**Background**

Tall halls such as warehouses, atria and exhibition buildings are too high for ceiling sprinklers to stop a fire early. Their owners need an automatic fire water cannon: a fixed monitor on a water pipe that finds a flame by itself, aims at it and throws a solid stream. Site detectors can wake it over a data bus. A site valve turns the water on and off.

**Goals**

- Deliver 30 L/s with 0.9 MPa at the inlet, and throw a solid stream to 55 m.
- Aim anywhere round a full circle, and from straight down to at least 25° above level.
- Travel the full range of both axes, one after the other, within 30 s.
- Keep its aim if the power fails while water is flowing.
- Work on through its own spray and drips.

**Constraints**

- Inlet from below: DN80 PN16 flange to EN 1092, 200 mm across, eight M16 bolts on a 160 mm circle. The cannon comes with a 250 mm riser that ends in a groove for the site's coupling on 88.9 mm pipe.
- Wetted parts hold 1.0 MPa.
- At any aim, nothing passes 700 mm from the riser's axis or 600 mm above the flange face. The body is at most 400 mm wide.
- At most 40 kg dry, riser included, so that two fitters can lift it.
- Supply 85 to 220 V AC, 75 W at work. Commands by RS485. One cable carries both.
- 1,000 units a year.
- The maker is a fire-equipment firm with a small foundry and a machine shop. Work runs in short batches, and units are put together at a bench with hand tools.

The designer's answer:

**What the water asks for**

The jet sets nearly every load. A 32 mm bore passes 30 L/s at 37.3 m/s, which takes 0.70 MPa (½ρv²). With 0.9 MPa at the flange and 0.02 MPa of inlet velocity head, 0.22 MPa is left for losses. A 31 mm bore would take 0.79 MPa and leave only 0.13 MPa.

The recoil is 30 kg/s × 37.3 m/s = 1.12 kN. I size for 1.27 kN, the recoil at 32 L/s. If a site kept 1.0 MPa at the flange while flowing, it would reach about 1.28 kN.

A 60 mm waterway runs at 10.6 m/s, or 56 kPa of velocity head, so the loss budget is 3.9 heads. An 80 mm waterway would cut that head to a third. But each swivel's seal bore would grow from 72 to about 92 mm, and the force that parts the swivel at 1.0 MPa from 4.1 to 6.6 kN. I stay at 60 mm.

**Keeping the recoil off the drives**

A short water path would put the barrel beside the pan axis, straight on the tilt swivel. Swivel and elbow take 54 + 38 = 92 mm, so the recoil would twist the pan axis with 1.27 kN × 92 mm = 117 N m. That is more than the drive's 90 N m peak.

A yoke that feeds the barrel from both sides is balanced, but it needs a second wet swivel and fills both sides of the body.

I choose a U-shaped bend in one cheek and an elbow that brings the barrel back to the middle plane. The jet's line then crosses both axes, and the recoil turns neither. The other cheek is free for electronics. The price is four quarter turns, at radii of 50 and 37 mm, within a small loss budget.

The tilt axis stands 153 mm ahead of the pan axis. Pointing straight down, the 88 mm nozzle then clears the 200 mm flange by 153 − 44 − 100 = 9 mm, and still by about 3 mm at the hard stop 1.2° further on. The flange bolts' play can take 2 mm of that, so the riser must be centred when it is fitted.

**One swivel for both axes**

Each swivel is a spigot in a sleeve, with two rows of 29 stainless 8 mm balls. Bought bearings would need clamping rings on both halves. Balls fed through ports bear the load and also hold the joint together. In each swivel two hardened plugs close the ports and carry the race across them.

The recoil passes up to 185 mm from the middle of the base's top face, which gives 235 N m. Six M5 screws on a 96 mm circle hold the sleeve there. The worst one carries 1.63 kN from the moment, 0.81 kN from the water and 0.18 kN of direct lift: 2.62 kN on 14.2 mm², or 185 MPa. Class 70 stainless screws yield at 450 MPa. Tightened to 60% of that, 3.8 kN each, they keep the joint shut.

Spigot and sleeve are turned from 420 stainless hollow bar, with the races hardened. An O-ring with a PTFE backup ring keeps water from the balls. A nipple feeds grease and a relief valve lets it out.

**Turning it, and holding it without power**

The barrel with its water weighs about 8 kg by estimate. With its centre at most 0.22 m out, tilt needs 17 N m plus seal drag, which I can't yet put a figure on.

A planetary reducer would leave the holding to a brake alone. A single-start worm with a lead angle of 4.3° should hold by friction at rest. An 80 to 1 worm alone would turn the motor's 0.75 N m into 0.75 × 80 × 0.44 = 26 N m, which leaves only 9 N m for the seals. A 2 to 1 spur pair in front doubles that to 53 N m, and I rate the drive at 50. At 20°/s on pan the motor turns at 533 rev/min.

Both axes use the same sealed NEMA 23 stepper, throated bronze wheel and steel worm in two 6001 bearings. Both motors ride on the pan link, so no motor lead crosses a joint.

**Knowing where it points**

Steps are counted from inductive switches, so there are no encoders. A steel cam on each sleeve switches three of them. Pan turns right round, so a cam alone can't tell one end from the other. A floating stop ring with its own switch does that, and also allows the full turn between hard stops. The tilt stops are hardened pins.

**Finding the flame**

An ultraviolet and infrared detector behind an opening in the cover wakes the cannon. A locating head beside the barrel does the aiming. Its two infrared sensors look through crossed slits, 0.8 mm wide and 36 mm ahead, so each sees a stripe 0.8/36 rad = 1.3° wide, or 1.2 m at 55 m.

The head must keep its roll when a barrel is changed. The barrel is therefore screwed home, backed off by less than a turn to a key, and jammed by a lock ring.

**A solid stream after four turns**

Four interlocked stainless vanes, 74 mm long at 21 mm pitch, break up the swirl from the turns. Then the bore narrows at 12° included to 32 mm and runs straight for 60 mm.

**How the pieces are made at 1,000 a year**

- Base, bend, elbow, drive housings and electronics box are A356 gravity die castings. The wet ones have sand cores. They need draft, even walls and stock on the machined faces. The bend's wall is 5.5 mm, where 1.0 MPa causes only 1.0 × 60 / (2 × 5.5) = 5.5 MPa.
- Barrel, nozzle, collar, tip and the locating head's housing are turned from 6061, since round pieces need no dies.
- Plates, cam, carrier and lid are laser cut, so a batch needs no press tool.
- Cover halves and gear cases are moulded in flame-retardant ABS. The covers part on the barrel's plane, have 3 mm walls and 1.5° of draft, and shut off at 3° in the slot.
- Motors, wheels, balls, O-rings, switches, power supply and connectors are bought.

**Spray inside the cover, and the cables**

The barrel's slot is open, so the cover only sheds water. Everything electrical behind it is sealed by itself: motors, switches, potted supply, detector and a gasketed box for the board and mains terminals.

The one outside cable is clipped to the riser, hangs in a free loop of 410 mm that must take half a turn each way (to be tried on the first unit), and enters through a gland. The leads to the locating head and pointer cross the tilt axis in a loop between clips.

**Building and servicing it**

The pan sleeve goes on the base, then the stop ring and the bend with its housings and spigots. Balls and plugs lock the joint. The elbow follows in the same way, then worms, motors and the cams' switches, then the finished barrel. The carrier slides in from the rear with box and detector on it. The covers close from both sides, and the riser is bolted on at site. Hand tools do for this, once the press fits, welds and solder joints of the sub-assemblies are made.

The cable entry frame is split and the clips open, so a motor or switch comes out with its lead and plug.

**Check against the brief**

- 30 L/s at 0.9 MPa: to be tested. By handbook the four tight turns take about 2 × 0.35 + 2 × 0.7 = 2.1 heads. I estimate 0.3 for friction, 0.3 for the vanes and 0.8 for the nozzle, which makes 3.5 of the 3.9 heads. A 31 mm bore would leave 2.3 heads, 1.2 too few.
- 55 m throw: to be tested.
- Finding a flame: to be tested. The detector sees a cone of 100°, so site detectors must cover the rest of the circle.
- Aim: met, with a full circle and from 90° down to 30° up.
- Travel time: 360/20 + 120/15 = 26 s at the set speeds; to be tested with the seals' drag.
- Holding without power: missed. The worm needs a friction coefficient of 0.07 and I expect about 0.09, so vibration could make it creep. So the cannon can't be released without a sealed brake on the tilt worm that closes when the power fails, and the model doesn't have one. It must sit above the gear cover, where about 40 mm are free against 8 mm behind the motor. Its mounting, its lead and its share of the 75 W are still to be worked out.
- Spray: to be tested.
- Inlet and riser: met, with a 200 mm flange, eight 18 mm holes on 160 mm, and 250 mm down to the end of a grooved 88.9 mm pipe.
- 1.0 MPa: wall stresses are low, reckoned as straight tube at most 1.0 × 77.7 / (2 × 3.6) = 11 MPa at the riser's groove, where the steel yields at 235 MPa. Every waterway is still to be pressure tested.
- Swept radius: met, 600 of 700 mm. Height: met, 531 of 600 mm at full up-tilt. Body width: met, 348 of 400 mm over the screw heads.
- Mass: the links add up to about 33 kg with riser. The 40 kg limit holds by estimate; to be weighed.
- 75 W: to be tested. Both axes at rated torque and full speed together need 70 W at the motor shafts, so with motor losses they would exceed it. One axis alone needs 40 W. So the controller runs only one at a time, as the travel time above already assumes.
- Supply, bus and single cable: met. The power supply takes 85 to 264 V AC, and the cable holds mains and an RS485 pair.

One trade-off remains: pan can't turn on without end because of its cable. Lost steps are still an open fault. They go unseen until the next homing, so a check against the switches' edges or an encoder must be worked out before release.

design.py (build123d, millimetres) builds the pieces and their assembly, and ends with product, the parts list, where each made piece names the folder of its shop programs. Its other words: bodies: what moves as one, the first standing still; joins: how the copies of a body hold; joints: a tree, each at 0 in the pose drawn; stops: copies that meet at the end of a range; couples: gears, screws, belts and cables; followers: pushed along until they touch; cables: drawn only; order: each copy with the way it comes from, and how far; show: about six seconds of the product at work; stands: false if it is held, hung or bolted down; mounted: what a wall, door or bench holds; pushed: stays until it is moved on; yearly: how many are made in a year; spec: the ratings, loads, sizes and flows of such a product; aside: pushed off its place meanwhile; drives: what moves each axis; tools: tool points with their payload. Part 1 of 4:

FILE: design.py
import functools
import math

from build123d import *


# ---- Axes. Heights count from the cannon's flange face, x forward, y toward the far cheek.
FLANGE_Z = 250  # the flange face above the riser's foot
PAN_Z = 208  # the bend's face at the pan swivel
TILT_X, TILT_Z = 153, 258
TILT_Y = 92  # the bend's face at the tilt swivel
DROOP = 21  # the barrel stands so far below level
TILT_DOWN, TILT_UP, PAN_HALF = 90, 30, 180
WATERWAY = 60
LEAD_IN = 0.5
CAST_STOCK, CAST_DRAFT, CAST_FILLET = 1.5, 2, 4

# ---- Inlet: EN 1092 DN80 PN16 flanges on 88.9 pipe. Both faces are flat (form A), so that the bolts, at 60 N m, don't bend the casting.
FLANGE_D, FLANGE_T, INLET_D = 200, 20, 80
BOLT_CIRCLE, BOLT_HOLE, BOLT_COUNT, BOLT_D, BOLT_L = 160, 18, 8, 16, 70
GASKET_BORE, GASKET_FREE, GASKET_T = 89, 2, 1.6
HUB_D, HUB_H = 118, 34
PIPE_D, PIPE_WALL = 88.9, 5.6  # a cut groove wants a wall of 4.8 or more
PIPE_L = FLANGE_Z - 8
PIPE_BORE = PIPE_D - 2 * PIPE_WALL
COUPLING_GROOVE = (84.9, 16, 24)  # AWWA C606 cut groove for the site's coupling
GROOVE_BREAK = 0.3  # on both of its edges
DRAIN_Z, DRAIN_ANGLE, DRAIN_HOLE = 108, -50, 10
DRAIN_D, DRAIN_L, DRAIN_THREAD, DRAIN_PITCH = 22, 24, 13.16, 1.337  # G1/4
ANCHOR_Z, ANCHOR_ANGLE, ANCHOR_D, ANCHOR_L = 58, 168, 12, 12  # the boss whose clip holds the mains cable upright, straight behind the riser

RISER_OUTLINE = [  # (diameter, z, chamfer): up the outside, then down the bore
    (PIPE_D, 0, LEAD_IN), (PIPE_D, COUPLING_GROOVE[1], GROOVE_BREAK), *[(COUPLING_GROOVE[0], z) for z in COUPLING_GROOVE[1:]],
    (PIPE_D, COUPLING_GROOVE[2], GROOVE_BREAK), (PIPE_D, PIPE_L), (PIPE_BORE, PIPE_L), (PIPE_BORE, 0, LEAD_IN)]

# ---- Swivel, the same on both axes; z runs along the axis from the bend's face
RING_T = 6  # the drive housing's ring, clamped under the spigot
SHOULDER, MOUTH, BODY_END, NOSE_END, SLEEVE_END = -12, -13, -39.5, -50, -54
PILOT_D, PILOT_L, PILOT_PLAY = 70, 9, 0.06
SPIGOT_FLANGE_D, SPIGOT_CIRCLE, SWIVEL_SCREWS, SWIVEL_SCREW = 104, 91, 6, 5
RACE_BORE, SEAL_BORE, RACE_PLAY, SEAL_PLAY = 76.3, 72, 0.3, 0.24
SLEEVE_D, SEAT_D, SEAT_PLAY, SEAT_END = 110, 104, 0.04, -40
SLEEVE_CIRCLE, SLEEVE_HOLE, SLEEVE_SCREW_L = 96, 5.3, 50  # countersunk, which leaves 3.2 of steel behind the races
BALL_D, BALL_COUNT, BALL_CIRCLE, RACE_R = 8, 29, 76.2, 4.12
RACE_OFFSET = 0.18  # between the grooves' centres: the balls bear at 41 degrees, inside the grooves' edges, with 0.06 of radial play
INNER_RACE, OUTER_RACE = BALL_CIRCLE + RACE_OFFSET, BALL_CIRCLE - RACE_OFFSET
RACES = ((-22, 120), (-34, 60))  # each row's height, and the angle of its loading port
PORT_D, PORT_SEAT = 9, 53  # reamed, in a flat on which the plug's head stops
PLUG_PLAY, PLUG_TIP, PLUG_HEAD_W, PLUG_HEAD_T, PLUG_EAR, PLUG_SCREW = 0.02, 39.2, 11, 3, 11, 4
PLUG_RACE = OUTER_RACE + 0.02  # the plug's end carries the race across the port, and never stands proud of it
PILOT_GROOVE, DUST_GROOVE, SEAL_GROOVE = (66, 2.8, 6.2), (72.9, -16.8, -14.2), (67, -48, -42.6)  # root, from, to
BACKUP_T = 1.2
FACE_SEAL_D, FACE_SEAL_H, MATE_PILOT = 78.8, 2, 3.5
DOWEL_D, DOWEL_HOLE = 6, 5.98
LUG_Z, LUG_TIP, LUG_L, LUG_HOLE_DEPTH = -19, 66, 20, 9
NIPPLE_Z, NIPPLE_ANGLE, NIPPLE_SEAT, NIPPLE_SPOT = -28, 20, 54, 10  # far enough from the lug for a grease gun's coupler
RELIEF_ANGLE = 165  # a valve across from the nipple lets out spent grease, and any water that passes the seal
KEY_B, KEY_L, KEY_DEPTH, KEY_RISE = 6, 14, 3.5, 2.8  # DIN 6885 B 6 x 6 x 14
TAP_DEPTH, TAP_HOLE_DEPTH = 10.5, 12  # blind M5 holes in the castings
SPIGOT_TAP, PLUG_TAP, CAM_TAP, SMALL_TAP, CHEEK_TAP = (9.5, 11), (6.2, 7.5), (6.2, 7.5), (9, 10.5), (12.5, 14)  # threaded and drilled depths

SPIGOT_OUTLINE = [  # (diameter, z, chamfer): up the outside, then down the bore
    (SEAL_BORE - SEAL_PLAY, NOSE_END, LEAD_IN), (SEAL_BORE - SEAL_PLAY, BODY_END), (RACE_BORE - RACE_PLAY, BODY_END, LEAD_IN),
    (RACE_BORE - RACE_PLAY, SHOULDER), (SPIGOT_FLANGE_D, SHOULDER, 0.3), (SPIGOT_FLANGE_D, -RING_T, 0.3),
    (PILOT_D - PILOT_PLAY, -RING_T), (PILOT_D - PILOT_PLAY, PILOT_L, 0.8), (WATERWAY, PILOT_L), (WATERWAY, NOSE_END)]
SLEEVE_OUTLINE = [
    (SEAT_D - SEAT_PLAY, SLEEVE_END, LEAD_IN), (SEAT_D - SEAT_PLAY, SEAT_END), (SLEEVE_D, SEAT_END, 0.3), (SLEEVE_D, MOUTH, 0.3),
    (RACE_BORE, MOUTH, 0.8), (RACE_BORE, SEAT_END), (SEAL_BORE + 1.6, SEAT_END), (SEAL_BORE, SEAT_END - 1.6),
    (SEAL_BORE, SLEEVE_END + FACE_SEAL_H, 0.3), (FACE_SEAL_D, SLEEVE_END + FACE_SEAL_H), (FACE_SEAL_D, SLEEVE_END)]

# ---- Gearing, the same on both axes: 2 to 1 spur stage, 80 to 1 worm
MODULE, PRESSURE_ANGLE, BACKLASH = 1.5, 20, 0.15
WHEEL_TEETH, GEAR_TEETH, PINION_TEETH = 80, 44, 22
WORM_PITCH_D = 20
HELIX = math.degrees(math.asin(MODULE / WORM_PITCH_D))  # 4.3 degrees, so the worm should hold by friction
WHEEL_PITCH_D = MODULE * WHEEL_TEETH / math.cos(math.radians(HELIX))
WORM_LEAD = math.pi * WHEEL_PITCH_D / WHEEL_TEETH
WORM_X, WORM_Z = -(WHEEL_PITCH_D + WORM_PITCH_D) / 2, (SLEEVE_END + SEAT_END) / 2
WHEEL_W, WHEEL_HUB_D, WHEEL_FACE = 13.9, 112.4, 10
THROAT_R = WORM_PITCH_D / 2 - MODULE  # the rim wraps 70 degrees of the worm, so that the flanks touch along lines
WORM_D, WORM_ROOT_D, WORM_ROOT_W, WORM_HALF = WORM_PITCH_D + 2 * MODULE, WORM_PITCH_D - 2.5 * MODULE, 1, 18
WORM_NECK_D, JOURNAL_D, JOURNAL_GRIP = 16, 12, 0.01
WORM_PULL = 5  # a thread in the short end, by which that bearing is drawn on
BEARING_D, BEARING_W, BEARING_SPLIT = 28, 8, 17.1  # 6001-2RS
BEARING_SEAT, BEARING_SHOULDER = 28.02, 25  # H7: the bearing at the gear stops on a shoulder under the motor plate, the other slides up to its shim
CHEEK_IN, CHEEK_OUT = 48, 58  # along the worm, from its middle
SHIM_BORE, SHIM_T = 20, 0.5  # DIN 988 20 x 28, picked at assembly for 0.05 of end float
WORM_START = SHIM_T - CHEEK_OUT
MOTOR_PLATE_T, CAP_T, CAP_BORE, CAP_SCREW, CAP_PITCH = 6, 5, 22, 4, (30, 26)
GEAR_Z, GEAR_HUB_L, GEAR_W, GEAR_SCREW = 65, 8, 8, 4
GEAR_HUB_D, PINION_HUB_D, GEAR_PLAY, WORM_FLAT = 24, 20, 0.03, 5.3
WORM_END = GEAR_Z + GEAR_HUB_L + GEAR_W
MOTOR_ANGLE = 253  # from the worm, counted from the way to the wheel
GEAR_CENTRES = MODULE * (GEAR_TEETH + PINION_TEETH) / 2
MOTOR_AT = tuple(GEAR_CENTRES * f(math.radians(MOTOR_ANGLE)) for f in (math.cos, math.sin))
MOTOR_S, MOTOR_L, MOTOR_PITCH, MOTOR_PILOT, MOTOR_FRONT, MOTOR_REAR = 56.4, 84, 47.14, 38.1, 5, 22  # NEMA 23, sealed, since the barrel's slot lets spray in
MOTOR_SHAFT_D, MOTOR_SHAFT_L, MOTOR_FLAT, MOTOR_FLAT_L, MOTOR_SCREW = 8, 21, 3.5, 15, 5
MOTOR_GLAND_S, MOTOR_GLAND_L = 13, 14  # in the middle of its rear cap

WHEEL_HUB = [(WHEEL_HUB_D, -WHEEL_W / 2), (WHEEL_HUB_D, WHEEL_W / 2), (SEAT_D, WHEEL_W / 2, 0.8), (SEAT_D, -WHEEL_W / 2, LEAD_IN)]
WORM_OUTLINE = [
    (JOURNAL_D + JOURNAL_GRIP, WORM_START, LEAD_IN), (JOURNAL_D + JOURNAL_GRIP, WORM_START + BEARING_W), (WORM_NECK_D, WORM_START + BEARING_W, 0.3),
    (WORM_NECK_D, -WORM_HALF - 2), (WORM_D, -WORM_HALF), (WORM_D, WORM_HALF), (WORM_NECK_D, WORM_HALF + 2),
    (WORM_NECK_D, CHEEK_OUT - BEARING_W, 0.3), (JOURNAL_D + JOURNAL_GRIP, CHEEK_OUT - BEARING_W), (JOURNAL_D + JOURNAL_GRIP, CHEEK_OUT + 1),
    (JOURNAL_D - GEAR_PLAY, CHEEK_OUT + 2), (JOURNAL_D - GEAR_PLAY, WORM_END, LEAD_IN), (0, WORM_END), (0, WORM_START)]
WORM_CENTRE_HOLE = 4
WORM_RELIEFS = [(JOURNAL_D - 0.6, z, z + 1.5) for z in (WORM_START + BEARING_W - 1.5, CHEEK_OUT - BEARING_W)]  # for the grinding wheel


def gear_outline(teeth, hub_d, bore):
    tip_d, top = MODULE * (teeth + 2), GEAR_HUB_L + GEAR_W
    return [(hub_d, 0, LEAD_IN), (hub_d, GEAR_HUB_L), (tip_d, GEAR_HUB_L), (tip_d, top), (bore, top, 0.3), (bore, 0, LEAD_IN)]


GEAR_OUTLINE = gear_outline(GEAR_TEETH, GEAR_HUB_D, JOURNAL_D)
PINION_OUTLINE = gear_outline(PINION_TEETH, PINION_HUB_D, MOTOR_SHAFT_D)

# ---- Gear cases, packed for life with waterproof grease
CASE_WALL, CASE_DRAFT, CASE_EAR_T = 1.8, 1, 2
CASE_D, CASE_FLOOR, CASE_HOLE, CASE_TUBE_D, CASE_HALF = 127.6, 5.4, WHEEL_HUB_D + 0.8, 25, 46.5  # inside, from the worm's middle
CASE_EAR_R, CASE_EAR_W, CASE_EAR_ANGLES, CASE_SCREW = 69.5, 7, (-108, -36, 36, 108), 3
CASE_LUGS, CASE_LUG_W = [(-90.5, -27), (-90.5, 27)], 10
GEAR_ROOM, PINION_ROOM, GEAR_COVER_H, GEAR_COVER_EAR = 72, 39, 18.5, (28, 36)  # inside; the ears along and across the line of centres
MOTOR_PLATE_D, MOTOR_PLATE_SIDES = 76, [(33, -39), (33, 0), (-30, 10), (-49, -14)]

# ---- Drive housing, stops and switches, in the swivel's coordinates
HOUSING_R, HOUSING_T, HOUSING_DRAFT, HOUSING_FILLET, PAD_D, CORED_D = 62, 5, 1.5, 2, 110, 65
CHEEK_HALF, CHEEK_END, CHEEK_R = 20, -64.5, 3
WALL_T, WALL_END, HOUSING_REAR = 8, -37.5, -99
WALL_X = WORM_X - CHEEK_HALF
STOP_R, STOP_ANGLE, STOP_BOSS_D, STOP_BOSS_END, STOP_PIN_L, STOP_PIN_END = 65, 23.5, 12, -15, 20, -22.5
STOP_RING_BORE, STOP_RING_D, STOP_RING_T, STOP_TAB_W, STOP_TAB_R, RING_PIN_R, RING_PIN_L = 104.4, 115, 6, 18, 72, 61, 16
STOP_FLOAT = 9.9  # degrees each way, so that pan has a full turn
SWITCH_SPLAY, SWITCH_Z = 17, -28  # either side of the rear, so that the tilt switches and their box spanner pass over and under the bend
SWITCH_ANGLES = (180 - SWITCH_SPLAY, 180 + SWITCH_SPLAY)
SWITCH_D, SWITCH_L, SWITCH_GAP = 8, 40, 1.1  # screwed in to this gap, and locked
SWITCH_SEAT, SWITCH_SPOT = 98.5, 20
SWITCH_PAD_R, SWITCH_PAD, SWITCH_PAD_FILLET = 95, (9, 16), 1.5
RING_SWITCH_AT, RING_SWITCH_HOLE = (-66, -STOP_TAB_W / 2), 9  # over the edge of the stop ring's tab, in the middle of its float; its hole in the carrier
CAM_R, CAM_T, CAM_SPAN, CAM_ANGLE, CAM_SCREW, CAM_SCREW_ANGLE = 66, 8, 146, 270, 3, 30
DECK_SCREWS = [(x, y) for x in (-63, -83) for y in (-53, 53)]

# ---- Base
BASE_TOP = PAN_Z + SLEEVE_END
BASE_RING_D, BASE_RING_Z, BASE_HEAD_D, NUT_SEAT_D, BASE_FILLET = 144, (60, 70), 110, 126, 4
BASE_NECK = [(108, 26), (100, 32), (92, 56), (BASE_RING_D, BASE_RING_Z[0]), (BASE_RING_D, BASE_RING_Z[1]), (86, 72), (74, 125), (BASE_HEAD_D, BASE_TOP - 16)]
BASE_BORE = [(INLET_D, 30), (WATERWAY, 125)]

# ---- Bend and elbow
CAST_TUBE_D = 71
BEND_R, ELBOW_R = TILT_Z - PAN_Z, 37
BEND_NECK = 3  # straight, behind the tilt face
BEND_Y = TILT_Y + BEND_NECK + ELBOW_R
BEND_FLANGE_D, BEND_FLANGE_T = 106, 16
ELBOW_FACE = TILT_Y + SLEEVE_END
SHIELD_D, SHIELD_T, ELBOW_HUB_D, ELBOW_HUB_T = 110, 8, 104, 16

# ---- Barrel and nozzle, for a solid stream only; z runs along the jet from the tilt axis
BARREL_Z, BRACKET_Z, TAB_Z, NOZZLE_Z, COLLAR_Z, TIP_Z, TIP_END = 89, 200, 212, 216, 332, 380, 438
BARREL_D, NOZZLE_D, COLLAR_D, TIP_RING_D = 82, 88, 95, (105, 118)
UNION_D, UNION_PITCH, UNION_SEAT, UNION_PLAY, UNION_L = 72, 2, 74, 0.08, 26  # the nozzle's screwed joint
UNION_GROOVE, UNION_RELIEF, UNION_UNDERCUT, UNION_MOUTH = (70, 2.4, 5.8), (69, 8, 12), (72.6, 22.5, 27.5), 9
# The barrel is screwed onto the elbow's spout until it bottoms, then back by less than a turn until its notch lies over the keyway. So the key
# sets the roll of the locating head, wherever the threads start. The lock ring jams the thread, and its skirt keeps the key in.
SPOUT_THREAD, SPOUT_PITCH, SPOUT_Z, SPOUT_STEP = 76, 1.5, 72, 106
SPOUT_D, SPOUT_END, SPOUT_GROOVE = 72, 121, (68, 114, 117.4)
SOCKET_UNDERCUT, SOCKET_FLOOR = (76.4, SPOUT_STEP, 109.5), SPOUT_END + SPOUT_PITCH / 2
BARREL_KEY_B, BARREL_KEY_L, BARREL_KEY_Z, BARREL_KEY_FLOOR, BARREL_KEY_ANGLE = 6, 14, 97, 35, 180  # DIN 6885 A 6 x 6 x 14, on top
NOTCH_END = BARREL_KEY_Z + BARREL_KEY_L / 2 + 1  # room for half a pitch either way
LOCK_RING_D, LOCK_RING_Z, LOCK_RING_END, LOCK_RING_BORE = 86, 80, 94, 82.6
HOOK_D, HOOK_DEPTH, HOOK_Z, HOOK_ANGLES = 6, 3, 85, (45, 225)  # for a DIN 1810 B pin spanner, 60 N m
VANE_BORE, VANE_END, VANE_L, VANE_W, VANE_T, VANE_PITCH, VANE_SLOT = 64, 196, 74, 55.6, 1, 21, 1.3
VANE_Z = VANE_END - VANE_L
VANE_TUBE_PLAY, VANE_TUBE_GRIP, VANE_TUBE_BAND = 0.3, 0.07, (132, 152)  # the vanes' tube is pressed in on a band clear of its welds
JET_D, JET_L, CONE_ANGLE = 32, 60, 12


def cone_d(z):
    return WATERWAY - 2 * (z - BRACKET_Z) * math.tan(math.radians(CONE_ANGLE / 2))


CONE_END = BRACKET_Z + round((WATERWAY - JET_D) / 2 / math.tan(math.radians(CONE_ANGLE / 2)))
JET_Z = CONE_END + JET_L
COLLAR_BORE, COLLAR_SEAT_L, COLLAR_SCREW, COLLAR_SCREW_Z, COLLAR_SPOT = 84, 16, 5, 340, 10
NOSE_D, NOSE_THREAD, NOSE_PITCH, NOSE_RELIEF = 54, 48, 1.5, (45.6, 374, 378)
NOSE_FLATS, NOSE_FLATS_Z = 50, 354  # under the collar; they tighten the nozzle to 100 N m, with the loose barrel in soft jaws
TIP_NECK_D, TIP_LIP_D, TIP_LIP_T, TIP_MOUTH_D, TIP_THROAT_D = 90, 106, 5, 86, 52
TIP_RING_END = TIP_END + 5  # the rubber stands proud of the lip
POST_Z, POST_SEAT, POST_SPOT, POST_THREAD, POST_L = 126, 40.5, 8, 3, 10
POST_ANGLES = (180, 90)  # from the locating head
SIGHT_KEY_B, SIGHT_KEY_L, SIGHT_KEY_Z = 4, 14, 208.8  # DIN 6885 A 4 x 4 x 14, which clocks bracket and tab
SIGHT_KEY_FLOOR, SIGHT_KEY_ROOF = 34.5, 38.8


SPOUT_OUTLINE = [(SPOUT_THREAD, SPOUT_Z - 4), (SPOUT_THREAD, SPOUT_STEP, 1), (SPOUT_D - UNION_PLAY, SPOUT_STEP), (SPOUT_D - UNION_PLAY, SPOUT_END, LEAD_IN), (0, SPOUT_END)]
LOCK_RING_OUTLINE = [
    (LOCK_RING_D, LOCK_RING_Z, 1), (LOCK_RING_D, LOCK_RING_END, LEAD_IN), (LOCK_RING_BORE, LOCK_RING_END, 0.3), (LOCK_RING_BORE, BARREL_Z),
    (SPOUT_THREAD, BARREL_Z), (SPOUT_THREAD, LOCK_RING_Z)]
BARREL_OUTLINE = [
    (BARREL_D, BARREL_Z, LEAD_IN), (BARREL_D, BRACKET_Z, LEAD_IN), (UNION_SEAT - UNION_PLAY, BRACKET_Z),
    (UNION_SEAT - UNION_PLAY, NOZZLE_Z + UNION_RELIEF[1] - 1), (UNION_D, NOZZLE_Z + UNION_RELIEF[1]), (UNION_D, NOZZLE_Z + UNION_L, 1.3),
    (cone_d(NOZZLE_Z + UNION_L), NOZZLE_Z + UNION_L), (WATERWAY, BRACKET_Z), (WATERWAY, VANE_END), (VANE_BORE, VANE_END),
    (VANE_BORE, SOCKET_FLOOR, LEAD_IN), (SPOUT_D, SOCKET_FLOOR), (SPOUT_D, SOCKET_UNDERCUT[2] + 2), (SPOUT_D + 1.4, SOCKET_UNDERCUT[2]),
    (SPOUT_THREAD, SOCKET_UNDERCUT[2]), (SPOUT_THREAD, BARREL_Z)]
VANE_TUBE_OUTLINE = [
    (VANE_BORE - VANE_TUBE_PLAY, VANE_Z, 0.3), (VANE_BORE - VANE_TUBE_PLAY, VANE_TUBE_BAND[0] - 1), *[(VANE_BORE + VANE_TUBE_GRIP, z) for z in VANE_TUBE_BAND],
    (VANE_BORE - VANE_TUBE_PLAY, VANE_TUBE_BAND[1] + 1), (VANE_BORE - VANE_TUBE_PLAY, VANE_END, LEAD_IN), (WATERWAY, VANE_END), (WATERWAY, VANE_Z)]
NOZZLE_OUTLINE = [
    (NOZZLE_D, NOZZLE_Z, 1), (NOZZLE_D, COLLAR_Z), (COLLAR_BORE - 0.1, COLLAR_Z), (COLLAR_BORE - 0.1, COLLAR_Z + COLLAR_SEAT_L, 1),
    (NOSE_D, COLLAR_Z + COLLAR_SEAT_L), (NOSE_D, NOSE_RELIEF[1]), (NOSE_THREAD, NOSE_RELIEF[1]), (NOSE_THREAD, JET_Z, 1), (JET_D, JET_Z),
    (JET_D, CONE_END), (cone_d(NOZZLE_Z + UNION_L), NOZZLE_Z + UNION_UNDERCUT[2]), (UNION_D, NOZZLE_Z + UNION_UNDERCUT[2]),
    (UNION_D, NOZZLE_Z + UNION_MOUTH + 1), (UNION_SEAT, NOZZLE_Z + UNION_MOUTH), (UNION_SEAT, NOZZLE_Z, 1)]
COLLAR_OUTLINE = [(COLLAR_D, COLLAR_Z, 1), (COLLAR_D, TIP_Z, LEAD_IN), (COLLAR_BORE, TIP_Z, LEAD_IN), (COLLAR_BORE, COLLAR_Z, LEAD_IN)]
TIP_OUTLINE = [
    (COLLAR_BORE - 0.1, TIP_Z - 4, LEAD_IN), (COLLAR_BORE - 0.1, TIP_Z), (TIP_NECK_D, TIP_Z, LEAD_IN), (TIP_NECK_D, TIP_END - TIP_LIP_T),
    (TIP_LIP_D, TIP_END - TIP_LIP_T, LEAD_IN), (TIP_LIP_D, TIP_END, 1.5), (TIP_MOUTH_D, TIP_END), (TIP_THROAT_D, JET_Z), (NOSE_THREAD, JET_Z), (NOSE_THREAD, TIP_Z - 4)]

# ---- Locating head and pointer; the head's z counts from the bracket's front
HEAD_R, HEAD_ANGLE = 93, 62  # from the jet, and from straight below it toward the far side
NOTCH_ANGLE = BARREL_KEY_ANGLE - HEAD_ANGLE  # on the barrel, from the locating head
BRACKET_D, HEAD_SCREW, HEAD_SCREW_R = 86, 4, 15
HEAD_D, HEAD_L, HEAD_FLOOR = 50, 22, 8
HEAD_GLAND, HEAD_GLAND_TL, HEAD_GLAND_ROOM, HEAD_GROOVE = 12, 8, 18, (40.4, 9.8, 11.9)
LOCK_ANGLE, LOCK_Z, LOCK_SCREW = 35, 15, 4
TUBE_D, TUBE_BORE, TUBE_END, TUBE_PITCH, TUBE_RELIEF = 38, 34, 73, 1, (36.4, 62, 64.5)
HEAD_CAP_D, HEAD_CAP_Z, HEAD_CAP_END, HEAD_CAP_BORE, HEAD_CAP_UNDERCUT = 43, 64, 78, 31, (38.3, 71.2, 73.2)
PANE_D, PANE_T = 36, 2
MASK_D, MASK_T, MASK_HOLE, SLIT_W, SLIT_LENGTHS = 33, 0.5, 3.1, 0.8, (24, 8)  # 36 ahead of the sensors: 1.3 degrees wide, the pan slit a fan of 35
EYES = [(0, 7.5), (0, -7.5)]  # pan sensor, tilt sensor
HEAD_BOARD_D, HEAD_POSTS, HEAD_POST_L = 32, [(-12, 0), (12, 0)], 20  # two stacks of three posts carry and clock the board and both masks
TAB_CORNERS, TAB_BORE, POINTER_R, POINTER_THREAD, POINTER_D, POINTER_L = [(-34, 23), (-62, 17), (-81, 0)], 74.3, 64, 8, 10, 20

HEAD_OUTLINE = [(HEAD_D, 0, LEAD_IN), (HEAD_D, HEAD_L, 1.5), (TUBE_D + 0.06, HEAD_L, LEAD_IN), (TUBE_D + 0.06, HEAD_FLOOR), (HEAD_GLAND, HEAD_FLOOR), (HEAD_GLAND, 0)]
TUBE_OUTLINE = [(TUBE_D, HEAD_FLOOR, LEAD_IN), (TUBE_D, TUBE_END, 0.7), (TUBE_BORE, TUBE_END), (TUBE_BORE, HEAD_FLOOR, LEAD_IN)]
HEAD_CAP_OUTLINE = [
    (HEAD_CAP_D, HEAD_CAP_Z, 0.3), (HEAD_CAP_D, HEAD_CAP_END, 1.5), (HEAD_CAP_BORE, HEAD_CAP_END), (HEAD_CAP_BORE, TUBE_END + PANE_T),
    (PANE_D + 0.3, TUBE_END + PANE_T), (PANE_D + 0.3, HEAD_CAP_UNDERCUT[2]), (TUBE_D, HEAD_CAP_UNDERCUT[2]), (TUBE_D, HEAD_CAP_Z)]

# ---- Cover: facets (a point, the outward normal) of the far half, blended at every edge
COVER_HALF, COVER_WALL, COVER_BLEND, COVER_CREASE, COVER_DRAFT = 172, 3, 18, 6, 1.5
FLOOR_Z, CROWN_Z, SKIRT_FRONT, COVER_NOSE, COVER_REAR = 74, 388, 86, 228, -131
WINDOW_FACET = ((150, COVER_HALF, 186), (0.85, 0.55, -0.3))
HEAD_FACETS = [
    ((0, COVER_HALF, 0), (0, 1, 0)), ((0, COVER_HALF, 184), (0, 1, -0.8)), ((0, COVER_HALF, 276), (0, 1, 1)),  # side and its two bevels
    ((COVER_NOSE, 0, 0), (1, 0, 0)), WINDOW_FACET, ((135, COVER_HALF, 268), (0.3, 1, 0.75)),  # nose and its corner
    ((SKIRT_FRONT, 0, 161), (0.29, 0, -1)), ((0, 0, 128), (0, 0, -1)),  # underside
    ((COVER_NOSE, 0, 296), (1, 0, 1.2)), ((0, 0, CROWN_Z), (0, 0, 1)),  # brow and crown
    ((COVER_REAR, 0, 0), (-1, 0, 0)), ((COVER_REAR, 0, 280), (-1, 0, 0.7))]  # back
SKIRT_FACETS = [((0, 143, 0), (0, 1, 0)), ((SKIRT_FRONT, 0, 0), (1, 0, 0)), ((COVER_REAR + 4, 0, 0), (-1, 0, 0)), ((0, 0, FLOOR_Z), (0, 0, -1)), ((0, 0, 230), (0, 0, 1))]
SLOT_HALF, SLOT_REAR, SLOT_BROW, SLOT_STEP, NECK_HOLE_D = 45, 93, 160, 250, 96
SHUT_OFF = 3  # the lean of the slot's ends, and of the faces on which the mould's halves shut in slot and neck hole
LAP_L, LAP_T, LAP_PLAY = 3, 1.3, 0.3
WINDOW_X, WINDOW_Z, WINDOW_SIZE = 193, 233, (32, 30)
COVER_SCREW, COVER_BOSS_D, COVER_SEAT = 4, 9, 163
NEAR_SCREWS = [(x, z) for x in (10, 130) for z in (198, 236)]
FAR_SCREWS = [(-95, 223), (10, 223), (130, 223), (-95, 255)]
GLAND_AT, GLAND_D, GLAND_HOLE = (-92, -105), 20, 20.2
GLAND_S, GLAND_H, GLAND_HEX, GLAND_TL, GLAND_NUT = 25, 27, 6.5, 12, (26, 6)
SUPPLY_CABLE_D = 10

# ---- Carrier and electrics; the carrier's z counts from its underside, at PAN_Z
SHEET_T, SHEET_R = 2, 2
DECK_REAR, DECK_FRONT, DECK_GAP, DECK_STRIP, DECK_TAIL = -118, 140, 56, 116, -124
CLINCH_HOLE = 5.4
RAIL_SCREWS, RAIL_MARGIN = [(35, 223), (105, 223)], 10
STAY_X, STAY_DROP, STAY_POST_D, STAY_TIP = TILT_X + WORM_X, CHEEK_OUT - BEND_R, 7.1, 10  # the stay is also the tilt worm's bearing cap
STAY_POSTS = [(STAY_X, y) for y in (-140, -70, 135)]
CLIP_POST_AT, CLIP_POST_L, CLIP_D, EYE_D, CLIP_T, CLIP_REACH = (STAY_X, -38), 60, 7, 4, 1.2, 8  # a clip's screw stands so far from its cable's skin
GROMMET_AT, GROMMET_HOLE, GROMMET_BORE = (-111, -20), 18, 14
SUPPLY_AT, SUPPLY_SIZE, SUPPLY_PITCH, SUPPLY_FOOT, SUPPLY_LEAD_D = (-88, 70), (63, 140, 32), (40, 131), (9, 2), 6
BOARD_T, BOARD_SCREW, BOARD_HOLE = 1.6, 3, 3.2
MAIN_SIZE, MAIN_PITCH = (150, 60), (70, 50)
MAIN_HOLES = [(i * MAIN_PITCH[0], j * MAIN_PITCH[1] / 2) for i in (-1, 0, 1) for j in (-1, 1)]
SOCKET_ROW = 24
POWER_SOCKET, POINTER_SOCKET = (-57, -SOCKET_ROW + 1), (-11, -SOCKET_ROW)
MOTOR_SOCKETS = [(56, SOCKET_ROW), (22, -SOCKET_ROW)]  # pan, tilt
SIGNAL_SOCKETS = [(20, SOCKET_ROW), (36, SOCKET_ROW), (42, -SOCKET_ROW), (56, -SOCKET_ROW), (-56, SOCKET_ROW)]  # four switches, bus
SENSOR_SOCKETS = [(-41, -SOCKET_ROW), (-25, -SOCKET_ROW)]  # detector, locating head
SOCKET_H, POWER_PITCH, POWER_PIN_HOLE = 10, 3.96, 1.7

# ---- Sealed box for the mains terminals and the main board, in the near cheek; places count from the middle of its underside
BOX_AT, BOX_SIZE, BOX_WALL, BOX_R, BOX_SCREW = (-4, -109), (224, 94, 66), 3.5, 7, 4
BOX_COLUMN, BOX_PITCH = 9, (70, 80)
BOX_COLUMNS = [(i * BOX_PITCH[0] / 2, j * BOX_PITCH[1] / 2) for i in (-3, -1, 1, 3) for j in (-1, 1)]
BOX_FEET = BOX_COLUMNS[:2] + BOX_COLUMNS[-2:]
LID_T, LID_GASKET_W = 3, 12
MAIN_AT, MAIN_LIFT, MAIN_BOSS_D, MAIN_TAP = (26, 0), 11.5, 7, (6, 7)
BLOCK_AT, BLOCK_LIFT, BLOCK_BOSS_D = (-63, -10), 14, 9
BLOCK_SIZE, BLOCK_FOOT, BLOCK_PITCH, BLOCK_ROW, BLOCK_WAY = (22, 29, 24), 4, 39, 8, 9.5
EARTH_AT, EARTH_STUD_L, EARTH_STUD_OUT = (-90, 18), 14, 6.5
INLET_AT, INLET_FLANGE, INLET_NOSE, INLET_ROOM = (-88, -15), (28, 3), (24, 12), 32  # the mains connector in the floor, and its hole in the carrier
PLUG_BODY, PLUG_DROP, PLUG_TAIL = 29, 30, 45  # its angled plug
ENTRY_X, ENTRY_Z, ENTRY_FACE = -BOX_PITCH[0], 36, 48  # the split frame that takes the leads in with their plugs on
ENTRY_SIZE, ENTRY_WINDOW, ENTRY_PITCH = (80, 54, 14), (46, 36), (BOX_PITCH[0], 26)
ENTRY_HOLES = {  # (rearward, upward, diameter)
    "detector": (18.5, 12, 4), "head": (11, 12, 4), "pointer": (3.5, 12, 3), "tilt motor": (-3.5, 12, 4), "switch 3": (-11, 12, 3), "switch 4": (-18.5, 12, 3),
    "switch 1": (16, 2, 3), "pan motor": (8, 2, 4), "switch 2": (0, 2, 3), "mains": (2, -11, SUPPLY_LEAD_D), "24 V": (-14, -11, SUPPLY_LEAD_D)}

# ---- Detector, a sealed unit behind the cover's opening; z counts from its back
DETECTOR_BACK, DETECTOR_TAB_W = 34, 50  # the carrier's tab stands so far behind the cover's skin
DETECTOR_D, DETECTOR_L, DETECTOR_BORE, DETECTOR_FLOOR, DETECTOR_PANE_D = 52, 30, 45, 6, 48
DETECTOR_BOARD_D, DETECTOR_LIFT, DETECTOR_HOLES, DETECTOR_SOCKET_AT = 44, 15, [(-18, 0), (18, 0)], (0, 13)
DETECTOR_SCREWS = [(-13, -7), (13, -7)]
DETECTOR_OUTLINE = [
    (DETECTOR_D, 0, LEAD_IN), (DETECTOR_D, DETECTOR_L, LEAD_IN), (DETECTOR_PANE_D + 0.3, DETECTOR_L), (DETECTOR_PANE_D + 0.3, DETECTOR_L - PANE_T),
    (DETECTOR_BORE, DETECTOR_L - PANE_T), (DETECTOR_BORE, DETECTOR_FLOOR), (0, DETECTOR_FLOOR), (0, 0)]


# ---- Sketches and frames that several pieces use

LOW = (Align.CENTER, Align.CENTER, Align.MIN)
HIGH = (Align.CENTER, Align.CENTER, Align.MAX)
CLEARANCE = {3: 3.4, 4: 4.5, 5: 5.5}


def tan(degrees):
    return math.tan(math.radians(degrees))


def polar(r, degrees):
    return r * math.cos(math.radians(degrees)), r * math.sin(math.radians(degrees))


def chamfered(corners):
    """The (diameter, z) corners of an outline, with each chamfer worked in."""
    points = []
    for k, (d, z, *size) in enumerate(corners):
        if not size:
            points.append((d, z))
            continue
        for other in (corners[k - 1], corners[(k + 1) % len(corners)]):
            share = size[0] / math.hypot((other[0] - d) / 2, other[1] - z)
            points.append((d + (other[0] - d) * share, z + (other[1] - z) * share))
    return points


def half_section(corners, rounded=(), radius=0):
    """Half the section of a round piece, in the XZ plane."""
    with BuildSketch(Plane.XZ) as section:
        Polygon(*[(d / 2, z) for d, z in chamfered(corners)], align=None)
        if rounded:
            fillet([v for v in section.vertices() if any(math.dist((2 * v.X, v.Y), p) < 0.01 for p in rounded)], radius)
    return section.sketch


def band(d1, d2, z1, z2):
    """Half the section of a plain ring or groove."""
    return half_section([(d1, z1), (d2, z1), (d2, z2), (d1, z2)])


def radial(angle, r, z):
    """A plane on a round face, looking outward, with its x along the piece's axis."""
    return Plane((*polar(r, angle), z), x_dir=(0, 0, 1), z_dir=(*polar(1, angle), 0))


def seams(body, shapes):
    """The edges of a body along which two of the shapes that it is made of meet."""
    skins = [shape.shell() for shape in shapes]
    return [e for e in body.edges() if sum(all(skin.distance_to(e @ t) < 0.001 for t in (0.3, 0.7)) for skin in skins) > 1]


def swivel_circle(d, z=0):
    return [Pos(*polar(d / 2, 360 / SWIVEL_SCREWS * (k + 0.5)), z) for k in range(SWIVEL_SCREWS)]


def bolt_circle(z):
    return [Rot(0, 0, 360 / BOLT_COUNT * (k + 0.5)) * Pos(BOLT_CIRCLE / 2, 0, z) for k in range(BOLT_COUNT)]


def grid(pitch_x, pitch_y, at=(0, 0)):
    return [(at[0] + i * pitch_x / 2, at[1] + j * pitch_y / 2) for i in (-1, 1) for j in (-1, 1)]


def belt_outline(d1, d2, reach):
    """Two circles and their tangents, the second circle on +x."""
    angle = math.degrees(math.acos((d1 - d2) / 2 / reach))
    (x1, y1), (x2, y2) = polar(d1 / 2, angle), polar(d2 / 2, angle)
    with BuildSketch() as outline:
        with BuildLine():
            ThreePointArc((x1, y1), (-d1 / 2, 0), (x1, -y1))
            Line((x1, -y1), (reach + x2, -y2))
            ThreePointArc((reach + x2, -y2), (reach + d2 / 2, 0), (reach + x2, y2))
            Line((reach + x2, y2), (x1, y1))
        make_face()
    return outline.sketch


def blind_thread(d, pitch, depth, drilled):
    """Half the section of a tapped hole that enters at z = 0, with the drill's point."""
    core = d - pitch
    return half_section([(0, 0), (d, 0), (d, -depth), (core, -depth), (core, -drilled), (0, -drilled - core / 2 / tan(70))])


@functools.cache
def tapped_hole(d=SWIVEL_SCREW, pitch=0.8, depth=TAP_DEPTH, drilled=TAP_HOLE_DEPTH):
    with BuildPart() as hole:
        revolve(blind_thread(d, pitch, depth, drilled), Axis.Z)
    return hole.part


def tooth_outline(teeth):
    """Involute spur teeth, the first of them on +x."""
    pitch_r, angle = MODULE * teeth / 2, math.radians(PRESSURE_ANGLE)
    base_r, root_r, tip_r = pitch_r * math.cos(angle), pitch_r - 1.25 * MODULE, pitch_r + MODULE
    foot_r = max(base_r, root_r)

    def half(r):
        roll = math.acos(base_r / r)
        return math.degrees((math.pi * pitch_r / teeth - BACKLASH) / 2 / pitch_r + math.tan(angle) - angle - math.tan(roll) + roll)

    edges, step = [], 360 / teeth
    for at in (k * step for k in range(teeth)):
        for side in (-1, 1):
            edges.append(Edge.make_three_point_arc(*[polar(r, at + side * half(r)) for r in (foot_r, pitch_r, tip_r)]))
            if foot_r > root_r:
                edges.append(Edge.make_line(*[polar(r, at + side * half(foot_r)) for r in (root_r, foot_r)]))
        edges.append(Edge.make_three_point_arc(*[polar(tip_r, at + side * half(tip_r)) for side in (-1, 0, 1)]))
        edges.append(Edge.make_three_point_arc(*[polar(root_r, at + a) for a in (half(foot_r), step / 2, step - half(foot_r))]))
    return Face(Wire(edges))


# ---- Riser and base

def make_riser():
    with BuildPart() as riser:
        revolve(half_section(RISER_OUTLINE), Axis.Z)
        with Locations(radial(0, PIPE_D / 2, DRAIN_Z)):
            Cylinder(DRAIN_HOLE / 2, 4 * PIPE_WALL, mode=Mode.SUBTRACT)
    return riser.part


def drafted_disc(d, z1, z2):
    """A flange with stock on both faces, thickest at the die's parting, the XZ plane."""
    lean = d / 2 * tan(CAST_DRAFT)
    with BuildPart() as disc:
        with BuildSketch(Plane.YZ):
            Polygon((0, z1 - lean), (d, z1 + lean), (d, z2 - lean), (0, z2 + lean), (-d, z2 - lean), (-d, z1 + lean), align=None)
        extrude(amount=d, both=True)
        Cylinder(d / 2, 4 * d, mode=Mode.INTERSECT)
    return disc.part


def base_casting():
    """The base as it leaves the die, with stock on both ends and under the nuts."""
    top = BASE_TOP + MATE_PILOT + CAST_STOCK
    corners = [(0, FLANGE_T), (NUT_SEAT_D, FLANGE_T), (NUT_SEAT_D - 6, FLANGE_T + 5), *BASE_NECK, (BASE_HEAD_D, BASE_TOP + CAST_STOCK),
               (SEAL_BORE + 16, BASE_TOP + CAST_STOCK + 1), (SEAL_BORE + 2, top), (WATERWAY, top + 0.8), (0, top + 0.8)]
    with BuildPart() as casting:
        revolve(half_section(corners, BASE_NECK, BASE_FILLET), Axis.Z)
        add(drafted_disc(FLANGE_D, -1, FLANGE_T + 1))
        add(base_core(), mode=Mode.SUBTRACT)
    return casting.part


def base_core(beyond=30):
    with BuildPart() as core:
        revolve(half_section([(0, -beyond), (INLET_D, -beyond), *BASE_BORE, (WATERWAY, BASE_TOP + beyond), (0, BASE_TOP + beyond)]), Axis.Z)
    return core.part


def make_base():
    over = FLANGE_D + 10
    with BuildPart() as base:
        add(base_casting())
        revolve(band(0, over, -10, 0), Axis.Z, mode=Mode.SUBTRACT)
        revolve(half_section([(NUT_SEAT_D, FLANGE_T), (over, FLANGE_T), (over, FLANGE_T + 7), (NUT_SEAT_D - 14, FLANGE_T + 7)]), Axis.Z, mode=Mode.SUBTRACT)
        with Locations((0, 0, BASE_TOP)):
            add(mate_trim(), mode=Mode.SUBTRACT)
        with Locations(*bolt_circle(FLANGE_T)):
            Hole(BOLT_HOLE / 2, FLANGE_T)
        with Locations(*swivel_circle(SLEEVE_CIRCLE, BASE_TOP)):
            add(tapped_hole(), mode=Mode.SUBTRACT)
    return base.part


def mate_trim():
    """What is cut from base and elbow to leave the face and pilot that a sleeve sits on."""
    pilot, over = SEAL_BORE - PILOT_PLAY, SHIELD_D + 10
    with BuildPart() as trim:
        revolve(half_section([(0, MATE_PILOT), (pilot, MATE_PILOT, 0.4), (pilot, 0), (over, 0), (over, 10), (0, 10)]), Axis.Z)
    return trim.part


# ---- Swivel and drive

def race_section(circle, z):
    with BuildSketch(Plane.XZ) as section:
        with Locations((circle / 2, z)):
            Circle(RACE_R)
    return section.sketch


def make_spigot():
    with BuildPart() as spigot:
        revolve(half_section(SPIGOT_OUTLINE), Axis.Z)
        for groove in (PILOT_GROOVE, DUST_GROOVE, SEAL_GROOVE):
            revolve(band(RACE_BORE, *groove), Axis.Z, mode=Mode.SUBTRACT)
        for z, _ in RACES:
            revolve(race_section(INNER_RACE, z), Axis.Z, mode=Mode.SUBTRACT)
        with Locations(*[place * Rot(180, 0, 0) for place in swivel_circle(SPIGOT_CIRCLE, SHOULDER)]):
            CounterSinkHole(CLEARANCE[SWIVEL_SCREW] / 2, 1.12 * SWIVEL_SCREW, 2 * RING_T, 90)
    return spigot.part


PORT_FRAMES = [Pos(0, 0, z) * Rot(0, 0, port) * Rot(180 * (z > NIPPLE_Z), 0, 0) for z, port in RACES]  # x out of the port, z toward the other row
CAM_SCREWS = [CAM_ANGLE + side * CAM_SCREW_ANGLE for side in (-1, 1)]


def make_sleeve():
    with BuildPart() as sleeve:
        revolve(half_section(SLEEVE_OUTLINE), Axis.Z)
        for z, _ in RACES:
            revolve(race_section(OUTER_RACE, z), Axis.Z, mode=Mode.SUBTRACT)
        with Locations(*[port * radial(0, PORT_SEAT, 0).location for port in PORT_FRAMES]):
            Box(SLEEVE_D, SLEEVE_D / 2, 5, align=LOW, mode=Mode.SUBTRACT)
            Hole(PORT_D / 2, PORT_SEAT - RACE_BORE / 2 + 2)
            with Locations((PLUG_EAR, 0)):
                add(tapped_hole(PLUG_SCREW, 0.7, *PLUG_TAP), mode=Mode.SUBTRACT)
        with Locations(*swivel_circle(SLEEVE_CIRCLE, MOUTH)):
            CounterSinkHole(SLEEVE_HOLE / 2, 1.12 * SWIVEL_SCREW, MOUTH - SLEEVE_END, 90)
        with Locations(*[radial(angle, SLEEVE_D / 2, LUG_Z) for angle in (0, 180)]):
            Hole(DOWEL_HOLE / 2, LUG_HOLE_DEPTH)
        with Locations(*[radial(angle, SLEEVE_D / 2, SWITCH_Z) for angle in CAM_SCREWS]):
            add(tapped_hole(CAM_SCREW, 0.5, *CAM_TAP), mode=Mode.SUBTRACT)
        with Locations(*[radial(angle, NIPPLE_SEAT, NIPPLE_Z) for angle in (NIPPLE_ANGLE, RELIEF_ANGLE)]):
            Cylinder(NIPPLE_SPOT / 2, 2, align=LOW, mode=Mode.SUBTRACT)
            add(tapped_hole(6, 1, 7, 8.5), mode=Mode.SUBTRACT)
            Hole(1.5, NIPPLE_SEAT - RACE_BORE / 2 + 1)  # grease way to the land between the rows
        with BuildSketch(radial(0, SEAT_D / 2 - KEY_DEPTH, SLEEVE_END)):
            SlotCenterToCenter(2 * KEY_L, KEY_B)  # open at the end face
        extrude(amount=2 * KEY_DEPTH, mode=Mode.SUBTRACT)
    return sleeve.part


def make_loading_plug():
    """About the swivel's axis. Its head sets the depth, and the screw in its ear keeps its groove in line."""
    with BuildPart() as plug:
        with BuildSketch(radial(0, PORT_SEAT, PLUG_EAR / 2)):
            SlotCenterToCenter(PLUG_EAR, PLUG_HEAD_W)
        extrude(amount=PLUG_HEAD_T)
        with Locations(radial(0, PORT_SEAT, 0)):
            Cylinder((PORT_D - PLUG_PLAY) / 2, PORT_SEAT - PLUG_TIP, align=HIGH)
        revolve(race_section(PLUG_RACE, 0), Axis.Z, mode=Mode.SUBTRACT)
        with Locations(radial(0, PORT_SEAT + PLUG_HEAD_T, PLUG_EAR)):
            CounterSinkHole(CLEARANCE[PLUG_SCREW] / 2, 1.12 * PLUG_SCREW, PLUG_HEAD_T, 90)
    return plug.part


def cam_outline():
    with BuildSketch() as outline:
        Circle(CAM_R)
        Circle(SLEEVE_D / 2, mode=Mode.SUBTRACT)
        Polygon((0, 0), *[polar(2 * CAM_R, side * CAM_SPAN / 2) for side in (-1, 0, 1)], align=None, mode=Mode.INTERSECT)
    return outline.sketch


def make_switch_cam():
    with BuildPart() as cam:
        extrude(cam_outline(), CAM_T / 2, both=True)
        with Locations(*[radial(side * CAM_SCREW_ANGLE, CAM_R, 0) for side in (-1, 1)]):
            CounterSinkHole(CLEARANCE[CAM_SCREW] / 2, 1.12 * CAM_SCREW, CAM_R - SLEEVE_D / 2 + 1, 90)
    return cam.part


def wheel_section(z):
    """The wheel's teeth in the plane at z: what the worm's thread leaves of the rim as the two roll on each other."""
    pitch_r, worm_r, lead = WHEEL_PITCH_D / 2, WORM_PITCH_D / 2, WORM_LEAD / 2 / math.pi
    root_r, tip_r = (-WORM_X - math.sqrt(r ** 2 - z ** 2) for r in (worm_r + 1.25 * MODULE, THROAT_R))

    def contact(side, r):
        """Radius and angle of the point that the worm's flank touches, r from its own axis."""
        reach = math.sqrt(r ** 2 - z ** 2)
        flank = side * (WORM_LEAD / 4 - BACKLASH / 2 + (r - worm_r) * tan(PRESSURE_ANGLE)) + lead * math.atan2(z, reach)
        x, y = -WORM_X - reach, (worm_r - reach) / (side * tan(PRESSURE_ANGLE) * reach / r - lead * z / r ** 2)
        return math.hypot(x, y), math.degrees(math.atan2(y, x) - (y - flank) / pitch_r)

    def angle_at(side, radius):
        (r1, a1), (r2, a2), (r3, a3) = (contact(side, worm_r + k * MODULE) for k in (1, 0, -0.8))
        return a1 + (radius - r1) * ((a2 - a1) / (r2 - r1) + (radius - r2) * ((a3 - a2) / (r3 - r2) - (a2 - a1) / (r2 - r1)) / (r3 - r1))

    step, radii = 360 / WHEEL_TEETH, (root_r, (root_r + tip_r) / 2, tip_r)
    rising, falling = ([(r, angle_at(side, r)) for r in radii[::-side]] for side in (-1, 1))
    tip = [rising[2], (tip_r, (rising[2][1] + falling[0][1]) / 2), falling[0]]
    root = [falling[2], (root_r, (falling[2][1] + rising[0][1] + step) / 2), (root_r, rising[0][1] + step)]
    return Face(Wire([Edge.make_three_point_arc(*[(*polar(r, k * step + angle), z) for r, angle in arc]) for k in range(WHEEL_TEETH) for arc in (rising, tip, falling, root)]))


def make_worm_wheel():
    with BuildPart() as wheel:
        loft([wheel_section(z) for z in (-WHEEL_FACE / 2, 0, WHEEL_FACE / 2)])
        Cylinder(WHEEL_HUB_D / 2 - 1, WHEEL_W, mode=Mode.SUBTRACT)
        revolve(half_section(WHEEL_HUB), Axis.Z)
        Box(SEAT_D / 2 + KEY_RISE, KEY_B, 2 * WHEEL_W, align=(Align.MIN, Align.CENTER, Align.CENTER), mode=Mode.SUBTRACT)
    return wheel.part

def make_worm():
    depth = (WORM_D - WORM_ROOT_D) / 2 + 0.3
    mouth = WORM_ROOT_W / 2 + depth * tan(PRESSURE_ANGLE)
    with BuildPart() as turn:  # one turn of the right-hand groove
        with BuildLine() as path:
            Helix(WORM_LEAD, WORM_LEAD, WORM_PITCH_D / 2)
        groove = half_section([(WORM_ROOT_D, -WORM_ROOT_W / 2), (WORM_ROOT_D + 2 * depth, -mouth), (WORM_ROOT_D + 2 * depth, mouth), (WORM_ROOT_D, WORM_ROOT_W / 2)])
        sweep(groove, path.line, is_frenet=True)
    with BuildPart() as worm:
        revolve(half_section(WORM_OUTLINE), Axis.Z, clean=False)
        for relief in WORM_RELIEFS:
            revolve(band(JOURNAL_D + 1, *relief), Axis.Z, mode=Mode.SUBTRACT, clean=False)
        turns = math.ceil((WORM_HALF + 3) / WORM_LEAD)
        for k in range(-turns, turns):
            add(Pos(0, 0, k * WORM_LEAD) * turn.part, mode=Mode.SUBTRACT, clean=False)
        with Locations(radial(MOTOR_ANGLE - 180, WORM_FLAT, GEAR_Z + GEAR_HUB_L / 2)):
            Box(6, JOURNAL_D, 2, align=LOW, mode=Mode.SUBTRACT)
        revolve(half_section([(0, WORM_END), (WORM_CENTRE_HOLE, WORM_END), (0, WORM_END - WORM_CENTRE_HOLE / 2 / tan(30))]), Axis.Z, mode=Mode.SUBTRACT)
        with Locations(Location((0, 0, WORM_START), (180, 0, 0))):
            add(tapped_hole(WORM_PULL), mode=Mode.SUBTRACT)
    return worm.part


def spur_gear(teeth, outline):
    with BuildPart() as gear:
        extrude(tooth_outline(teeth), GEAR_HUB_L + GEAR_W, dir=(0, 0, 1))
        revolve(half_section([(d + (d > GEAR_HUB_D), *rest) for d, *rest in outline]), Axis.Z, mode=Mode.INTERSECT)
        with Locations(radial(0, 0, GEAR_HUB_L / 2)):
            Cylinder(GEAR_SCREW / 2, GEAR_HUB_D, align=LOW, mode=Mode.SUBTRACT)
    return gear.part


def make_gear():
    return spur_gear(GEAR_TEETH, GEAR_OUTLINE)


def make_pinion():
    return spur_gear(PINION_TEETH, PINION_OUTLINE)


WORM_FRAME = Pos(WORM_X, 0, WORM_Z) * Rot(90, 0, 0)  # z along the worm toward its gear, x toward the wheel
CASE_SEAT = WORM_Z + CASE_EAR_T
STOPS_AT = [polar(STOP_R, 180 + side * STOP_ANGLE) for side in (-1, 1)]


def housing_casting():
    """The drive housing as it leaves the die: a ring plate, two cheeks, and between them a wall with the switches' pads and the worm case's bosses."""
    grow, side, root = (-HOUSING_T - CHEEK_END) * tan(HOUSING_DRAFT), CHEEK_OUT + 1, Plane.XY.offset(-HOUSING_T)
    lean = (-HOUSING_T - WALL_END) * tan(HOUSING_DRAFT)
    with BuildPart() as casting:
        with BuildSketch(root):
            with Locations((WORM_X, -(side + CHEEK_IN) / 2), (WORM_X, (side + CHEEK_IN) / 2)):
                RectangleRounded(2 * (CHEEK_HALF + grow), side - CHEEK_IN + 2 * grow, CHEEK_R + grow)
        extrude(amount=HOUSING_T + CHEEK_END, taper=HOUSING_DRAFT)
        with BuildSketch(Plane.XZ):
            Polygon((WALL_X - grow, -HOUSING_T), (WALL_X - grow + lean, WALL_END), (WALL_X + WALL_T, WALL_END), (WALL_X + WALL_T + lean, -HOUSING_T), align=None)
        extrude(amount=(side + CHEEK_IN) / 2, both=True)
        with BuildSketch(root):
            with Locations(*[Location(polar(SWITCH_PAD_R, angle), angle) for angle in SWITCH_ANGLES]):
                RectangleRounded(*[size + 2 * lean for size in SWITCH_PAD], HOUSING_FILLET + lean)
        extrude(amount=HOUSING_T + WALL_END, taper=HOUSING_DRAFT)
        fillet([e for e in casting.edges(Select.NEW) if abs((e % 0.5).Z) > 0.9], SWITCH_PAD_FILLET)
        with Locations(root):
            Box(4 * HOUSING_R, 4 * HOUSING_R, HOUSING_T + CAST_STOCK, align=LOW)
        fillet([e for e in casting.edges().filter_by_position(Axis.Z, -HOUSING_T - 0.01, -HOUSING_T + 0.01) if e.length < 3 * HOUSING_R], HOUSING_FILLET)
        with BuildSketch(Plane.XY.offset(CAST_STOCK)):
            Circle(HOUSING_R)
            Rectangle(-HOUSING_REAR, 2 * HOUSING_R, align=(Align.MAX, Align.CENTER))
        extrude(amount=CHEEK_END - 2 * CAST_STOCK, taper=HOUSING_DRAFT, mode=Mode.INTERSECT)
        with Locations((0, 0, -HOUSING_T)):
            Cone(PAD_D / 2 - 1.5, PAD_D / 2 + 2, RING_T + CAST_STOCK - HOUSING_T, align=HIGH)
        with Locations(*[(x, y, -HOUSING_T) for x, y in STOPS_AT]):
            Cone(STOP_BOSS_D / 2, STOP_BOSS_D / 2 + 0.3, -HOUSING_T - STOP_BOSS_END, align=HIGH)
        tall = -HOUSING_T - CASE_SEAT + CAST_STOCK
        with Locations(*[(x, y, -HOUSING_T) for x, y in CASE_LUGS]):
            Cone(CASE_LUG_W / 2, CASE_LUG_W / 2 + tall * tan(HOUSING_DRAFT), tall, align=HIGH)
        with Locations((0, 0, CAST_STOCK)):
            Cone(CORED_D / 2 + 0.6, CORED_D / 2, RING_T + 2 * CAST_STOCK, align=HIGH, mode=Mode.SUBTRACT)
    return casting.part


def make_drive_housing():
    with BuildPart() as housing:
        add(housing_casting())
        Box(300, 2 * CHEEK_OUT, 100, align=HIGH, mode=Mode.INTERSECT)
        with Locations((0, 0, -RING_T)):
            Cylinder(PAD_D / 2 + 1, 5, align=HIGH, mode=Mode.SUBTRACT)
        Hole(PILOT_D / 2, 2 * RING_T)
        with Locations((0, 0, -RING_T)):
            Cone(PILOT_D / 2 + LEAD_IN, PILOT_D / 2, LEAD_IN, align=LOW, mode=Mode.SUBTRACT)
        with Locations(*swivel_circle(SPIGOT_CIRCLE)):
            Hole(CLEARANCE[SWIVEL_SCREW] / 2, 2 * RING_T)
        with Locations(*STOPS_AT):
            Hole(DOWEL_HOLE / 2, 1 - STOP_BOSS_END)
        with Locations(*DECK_SCREWS):
            add(tapped_hole(), mode=Mode.SUBTRACT)
        with Locations(*[Location((x, y, CASE_SEAT), (180, 0, 0)) for x, y in CASE_LUGS]):
            Cylinder(CASE_LUG_W / 2 + 1, 2 * CAST_STOCK, align=LOW, mode=Mode.SUBTRACT)
            add(tapped_hole(CAP_SCREW, 0.7, *SMALL_TAP), mode=Mode.SUBTRACT)
        with Locations(WORM_FRAME):
            Cylinder(BEARING_SEAT / 2, CHEEK_OUT, align=HIGH, mode=Mode.SUBTRACT)
            with Locations((0, 0, CHEEK_OUT)):
                CounterBoreHole(BEARING_SHOULDER / 2, BEARING_SEAT / 2, BEARING_W, CHEEK_OUT)
            with Locations(Pos(0, 0, CHEEK_OUT), Rot(180, 0, 0) * Pos(0, 0, CHEEK_OUT)):
                Cone(BEARING_SEAT / 2, BEARING_SEAT / 2 + LEAD_IN, LEAD_IN, align=HIGH, mode=Mode.SUBTRACT)
                with Locations(*grid(*CAP_PITCH)):
                    add(tapped_hole(CAP_SCREW, 0.7, *CHEEK_TAP), mode=Mode.SUBTRACT)
        with Locations(*[radial(angle, SWITCH_SEAT, SWITCH_Z) for angle in SWITCH_ANGLES]):
            Cylinder(SWITCH_SPOT / 2, 4, align=LOW, mode=Mode.SUBTRACT)
            Hole(SWITCH_D / 2, 2 * WALL_T)
        with Locations(RING_SWITCH_AT):
            Hole(SWITCH_D / 2, RING_T)
    return housing.part


def cap_outline():
    with BuildSketch() as outline:
        RectangleRounded(2 * CHEEK_HALF, 2 * (WORM_Z - CHEEK_END), 4)
    return outline.sketch


def make_bearing_cap():
    with BuildPart() as cap:
        extrude(cap_outline(), CAP_T)
        Hole(CAP_BORE / 2)
        with Locations(*grid(*CAP_PITCH)):
            Hole(CLEARANCE[CAP_SCREW] / 2)
    return cap.part


GEAR_COVER_EARS = [(GEAR_COVER_EAR[0], side * GEAR_COVER_EAR[1]) for side in (-1, 1)]
GEAR_COVER_SCREWS = [tuple(Vector(at).rotate(Axis.Z, MOTOR_ANGLE))[:2] for at in GEAR_COVER_EARS]


def motor_plate_outline():
    (x, y), half = MOTOR_AT, MOTOR_S / 2 + 1
    with BuildSketch() as outline:
        Polygon((x - half, y - half), (x + half, y - half), *MOTOR_PLATE_SIDES, align=None)
        fillet(outline.vertices(), 4)
        Circle(MOTOR_PLATE_D / 2)
    return outline.sketch


def make_motor_plate():
    with BuildPart() as plate:
        extrude(motor_plate_outline(), MOTOR_PLATE_T)
        Hole(CAP_BORE / 2)
        with Locations(*[(x, y, MOTOR_PLATE_T) for x, y in grid(*CAP_PITCH)]):
            CounterSinkHole(CLEARANCE[CAP_SCREW] / 2, 1.12 * CAP_SCREW, counter_sink_angle=90)
        with Locations(MOTOR_AT):
            Hole(MOTOR_PILOT / 2 + 0.1)
        with Locations(*grid(MOTOR_PITCH, MOTOR_PITCH, MOTOR_AT)):
            Hole(MOTOR_SCREW / 2)
        with Locations(*GEAR_COVER_SCREWS):
            Hole(CAP_SCREW / 2)
    return plate.part
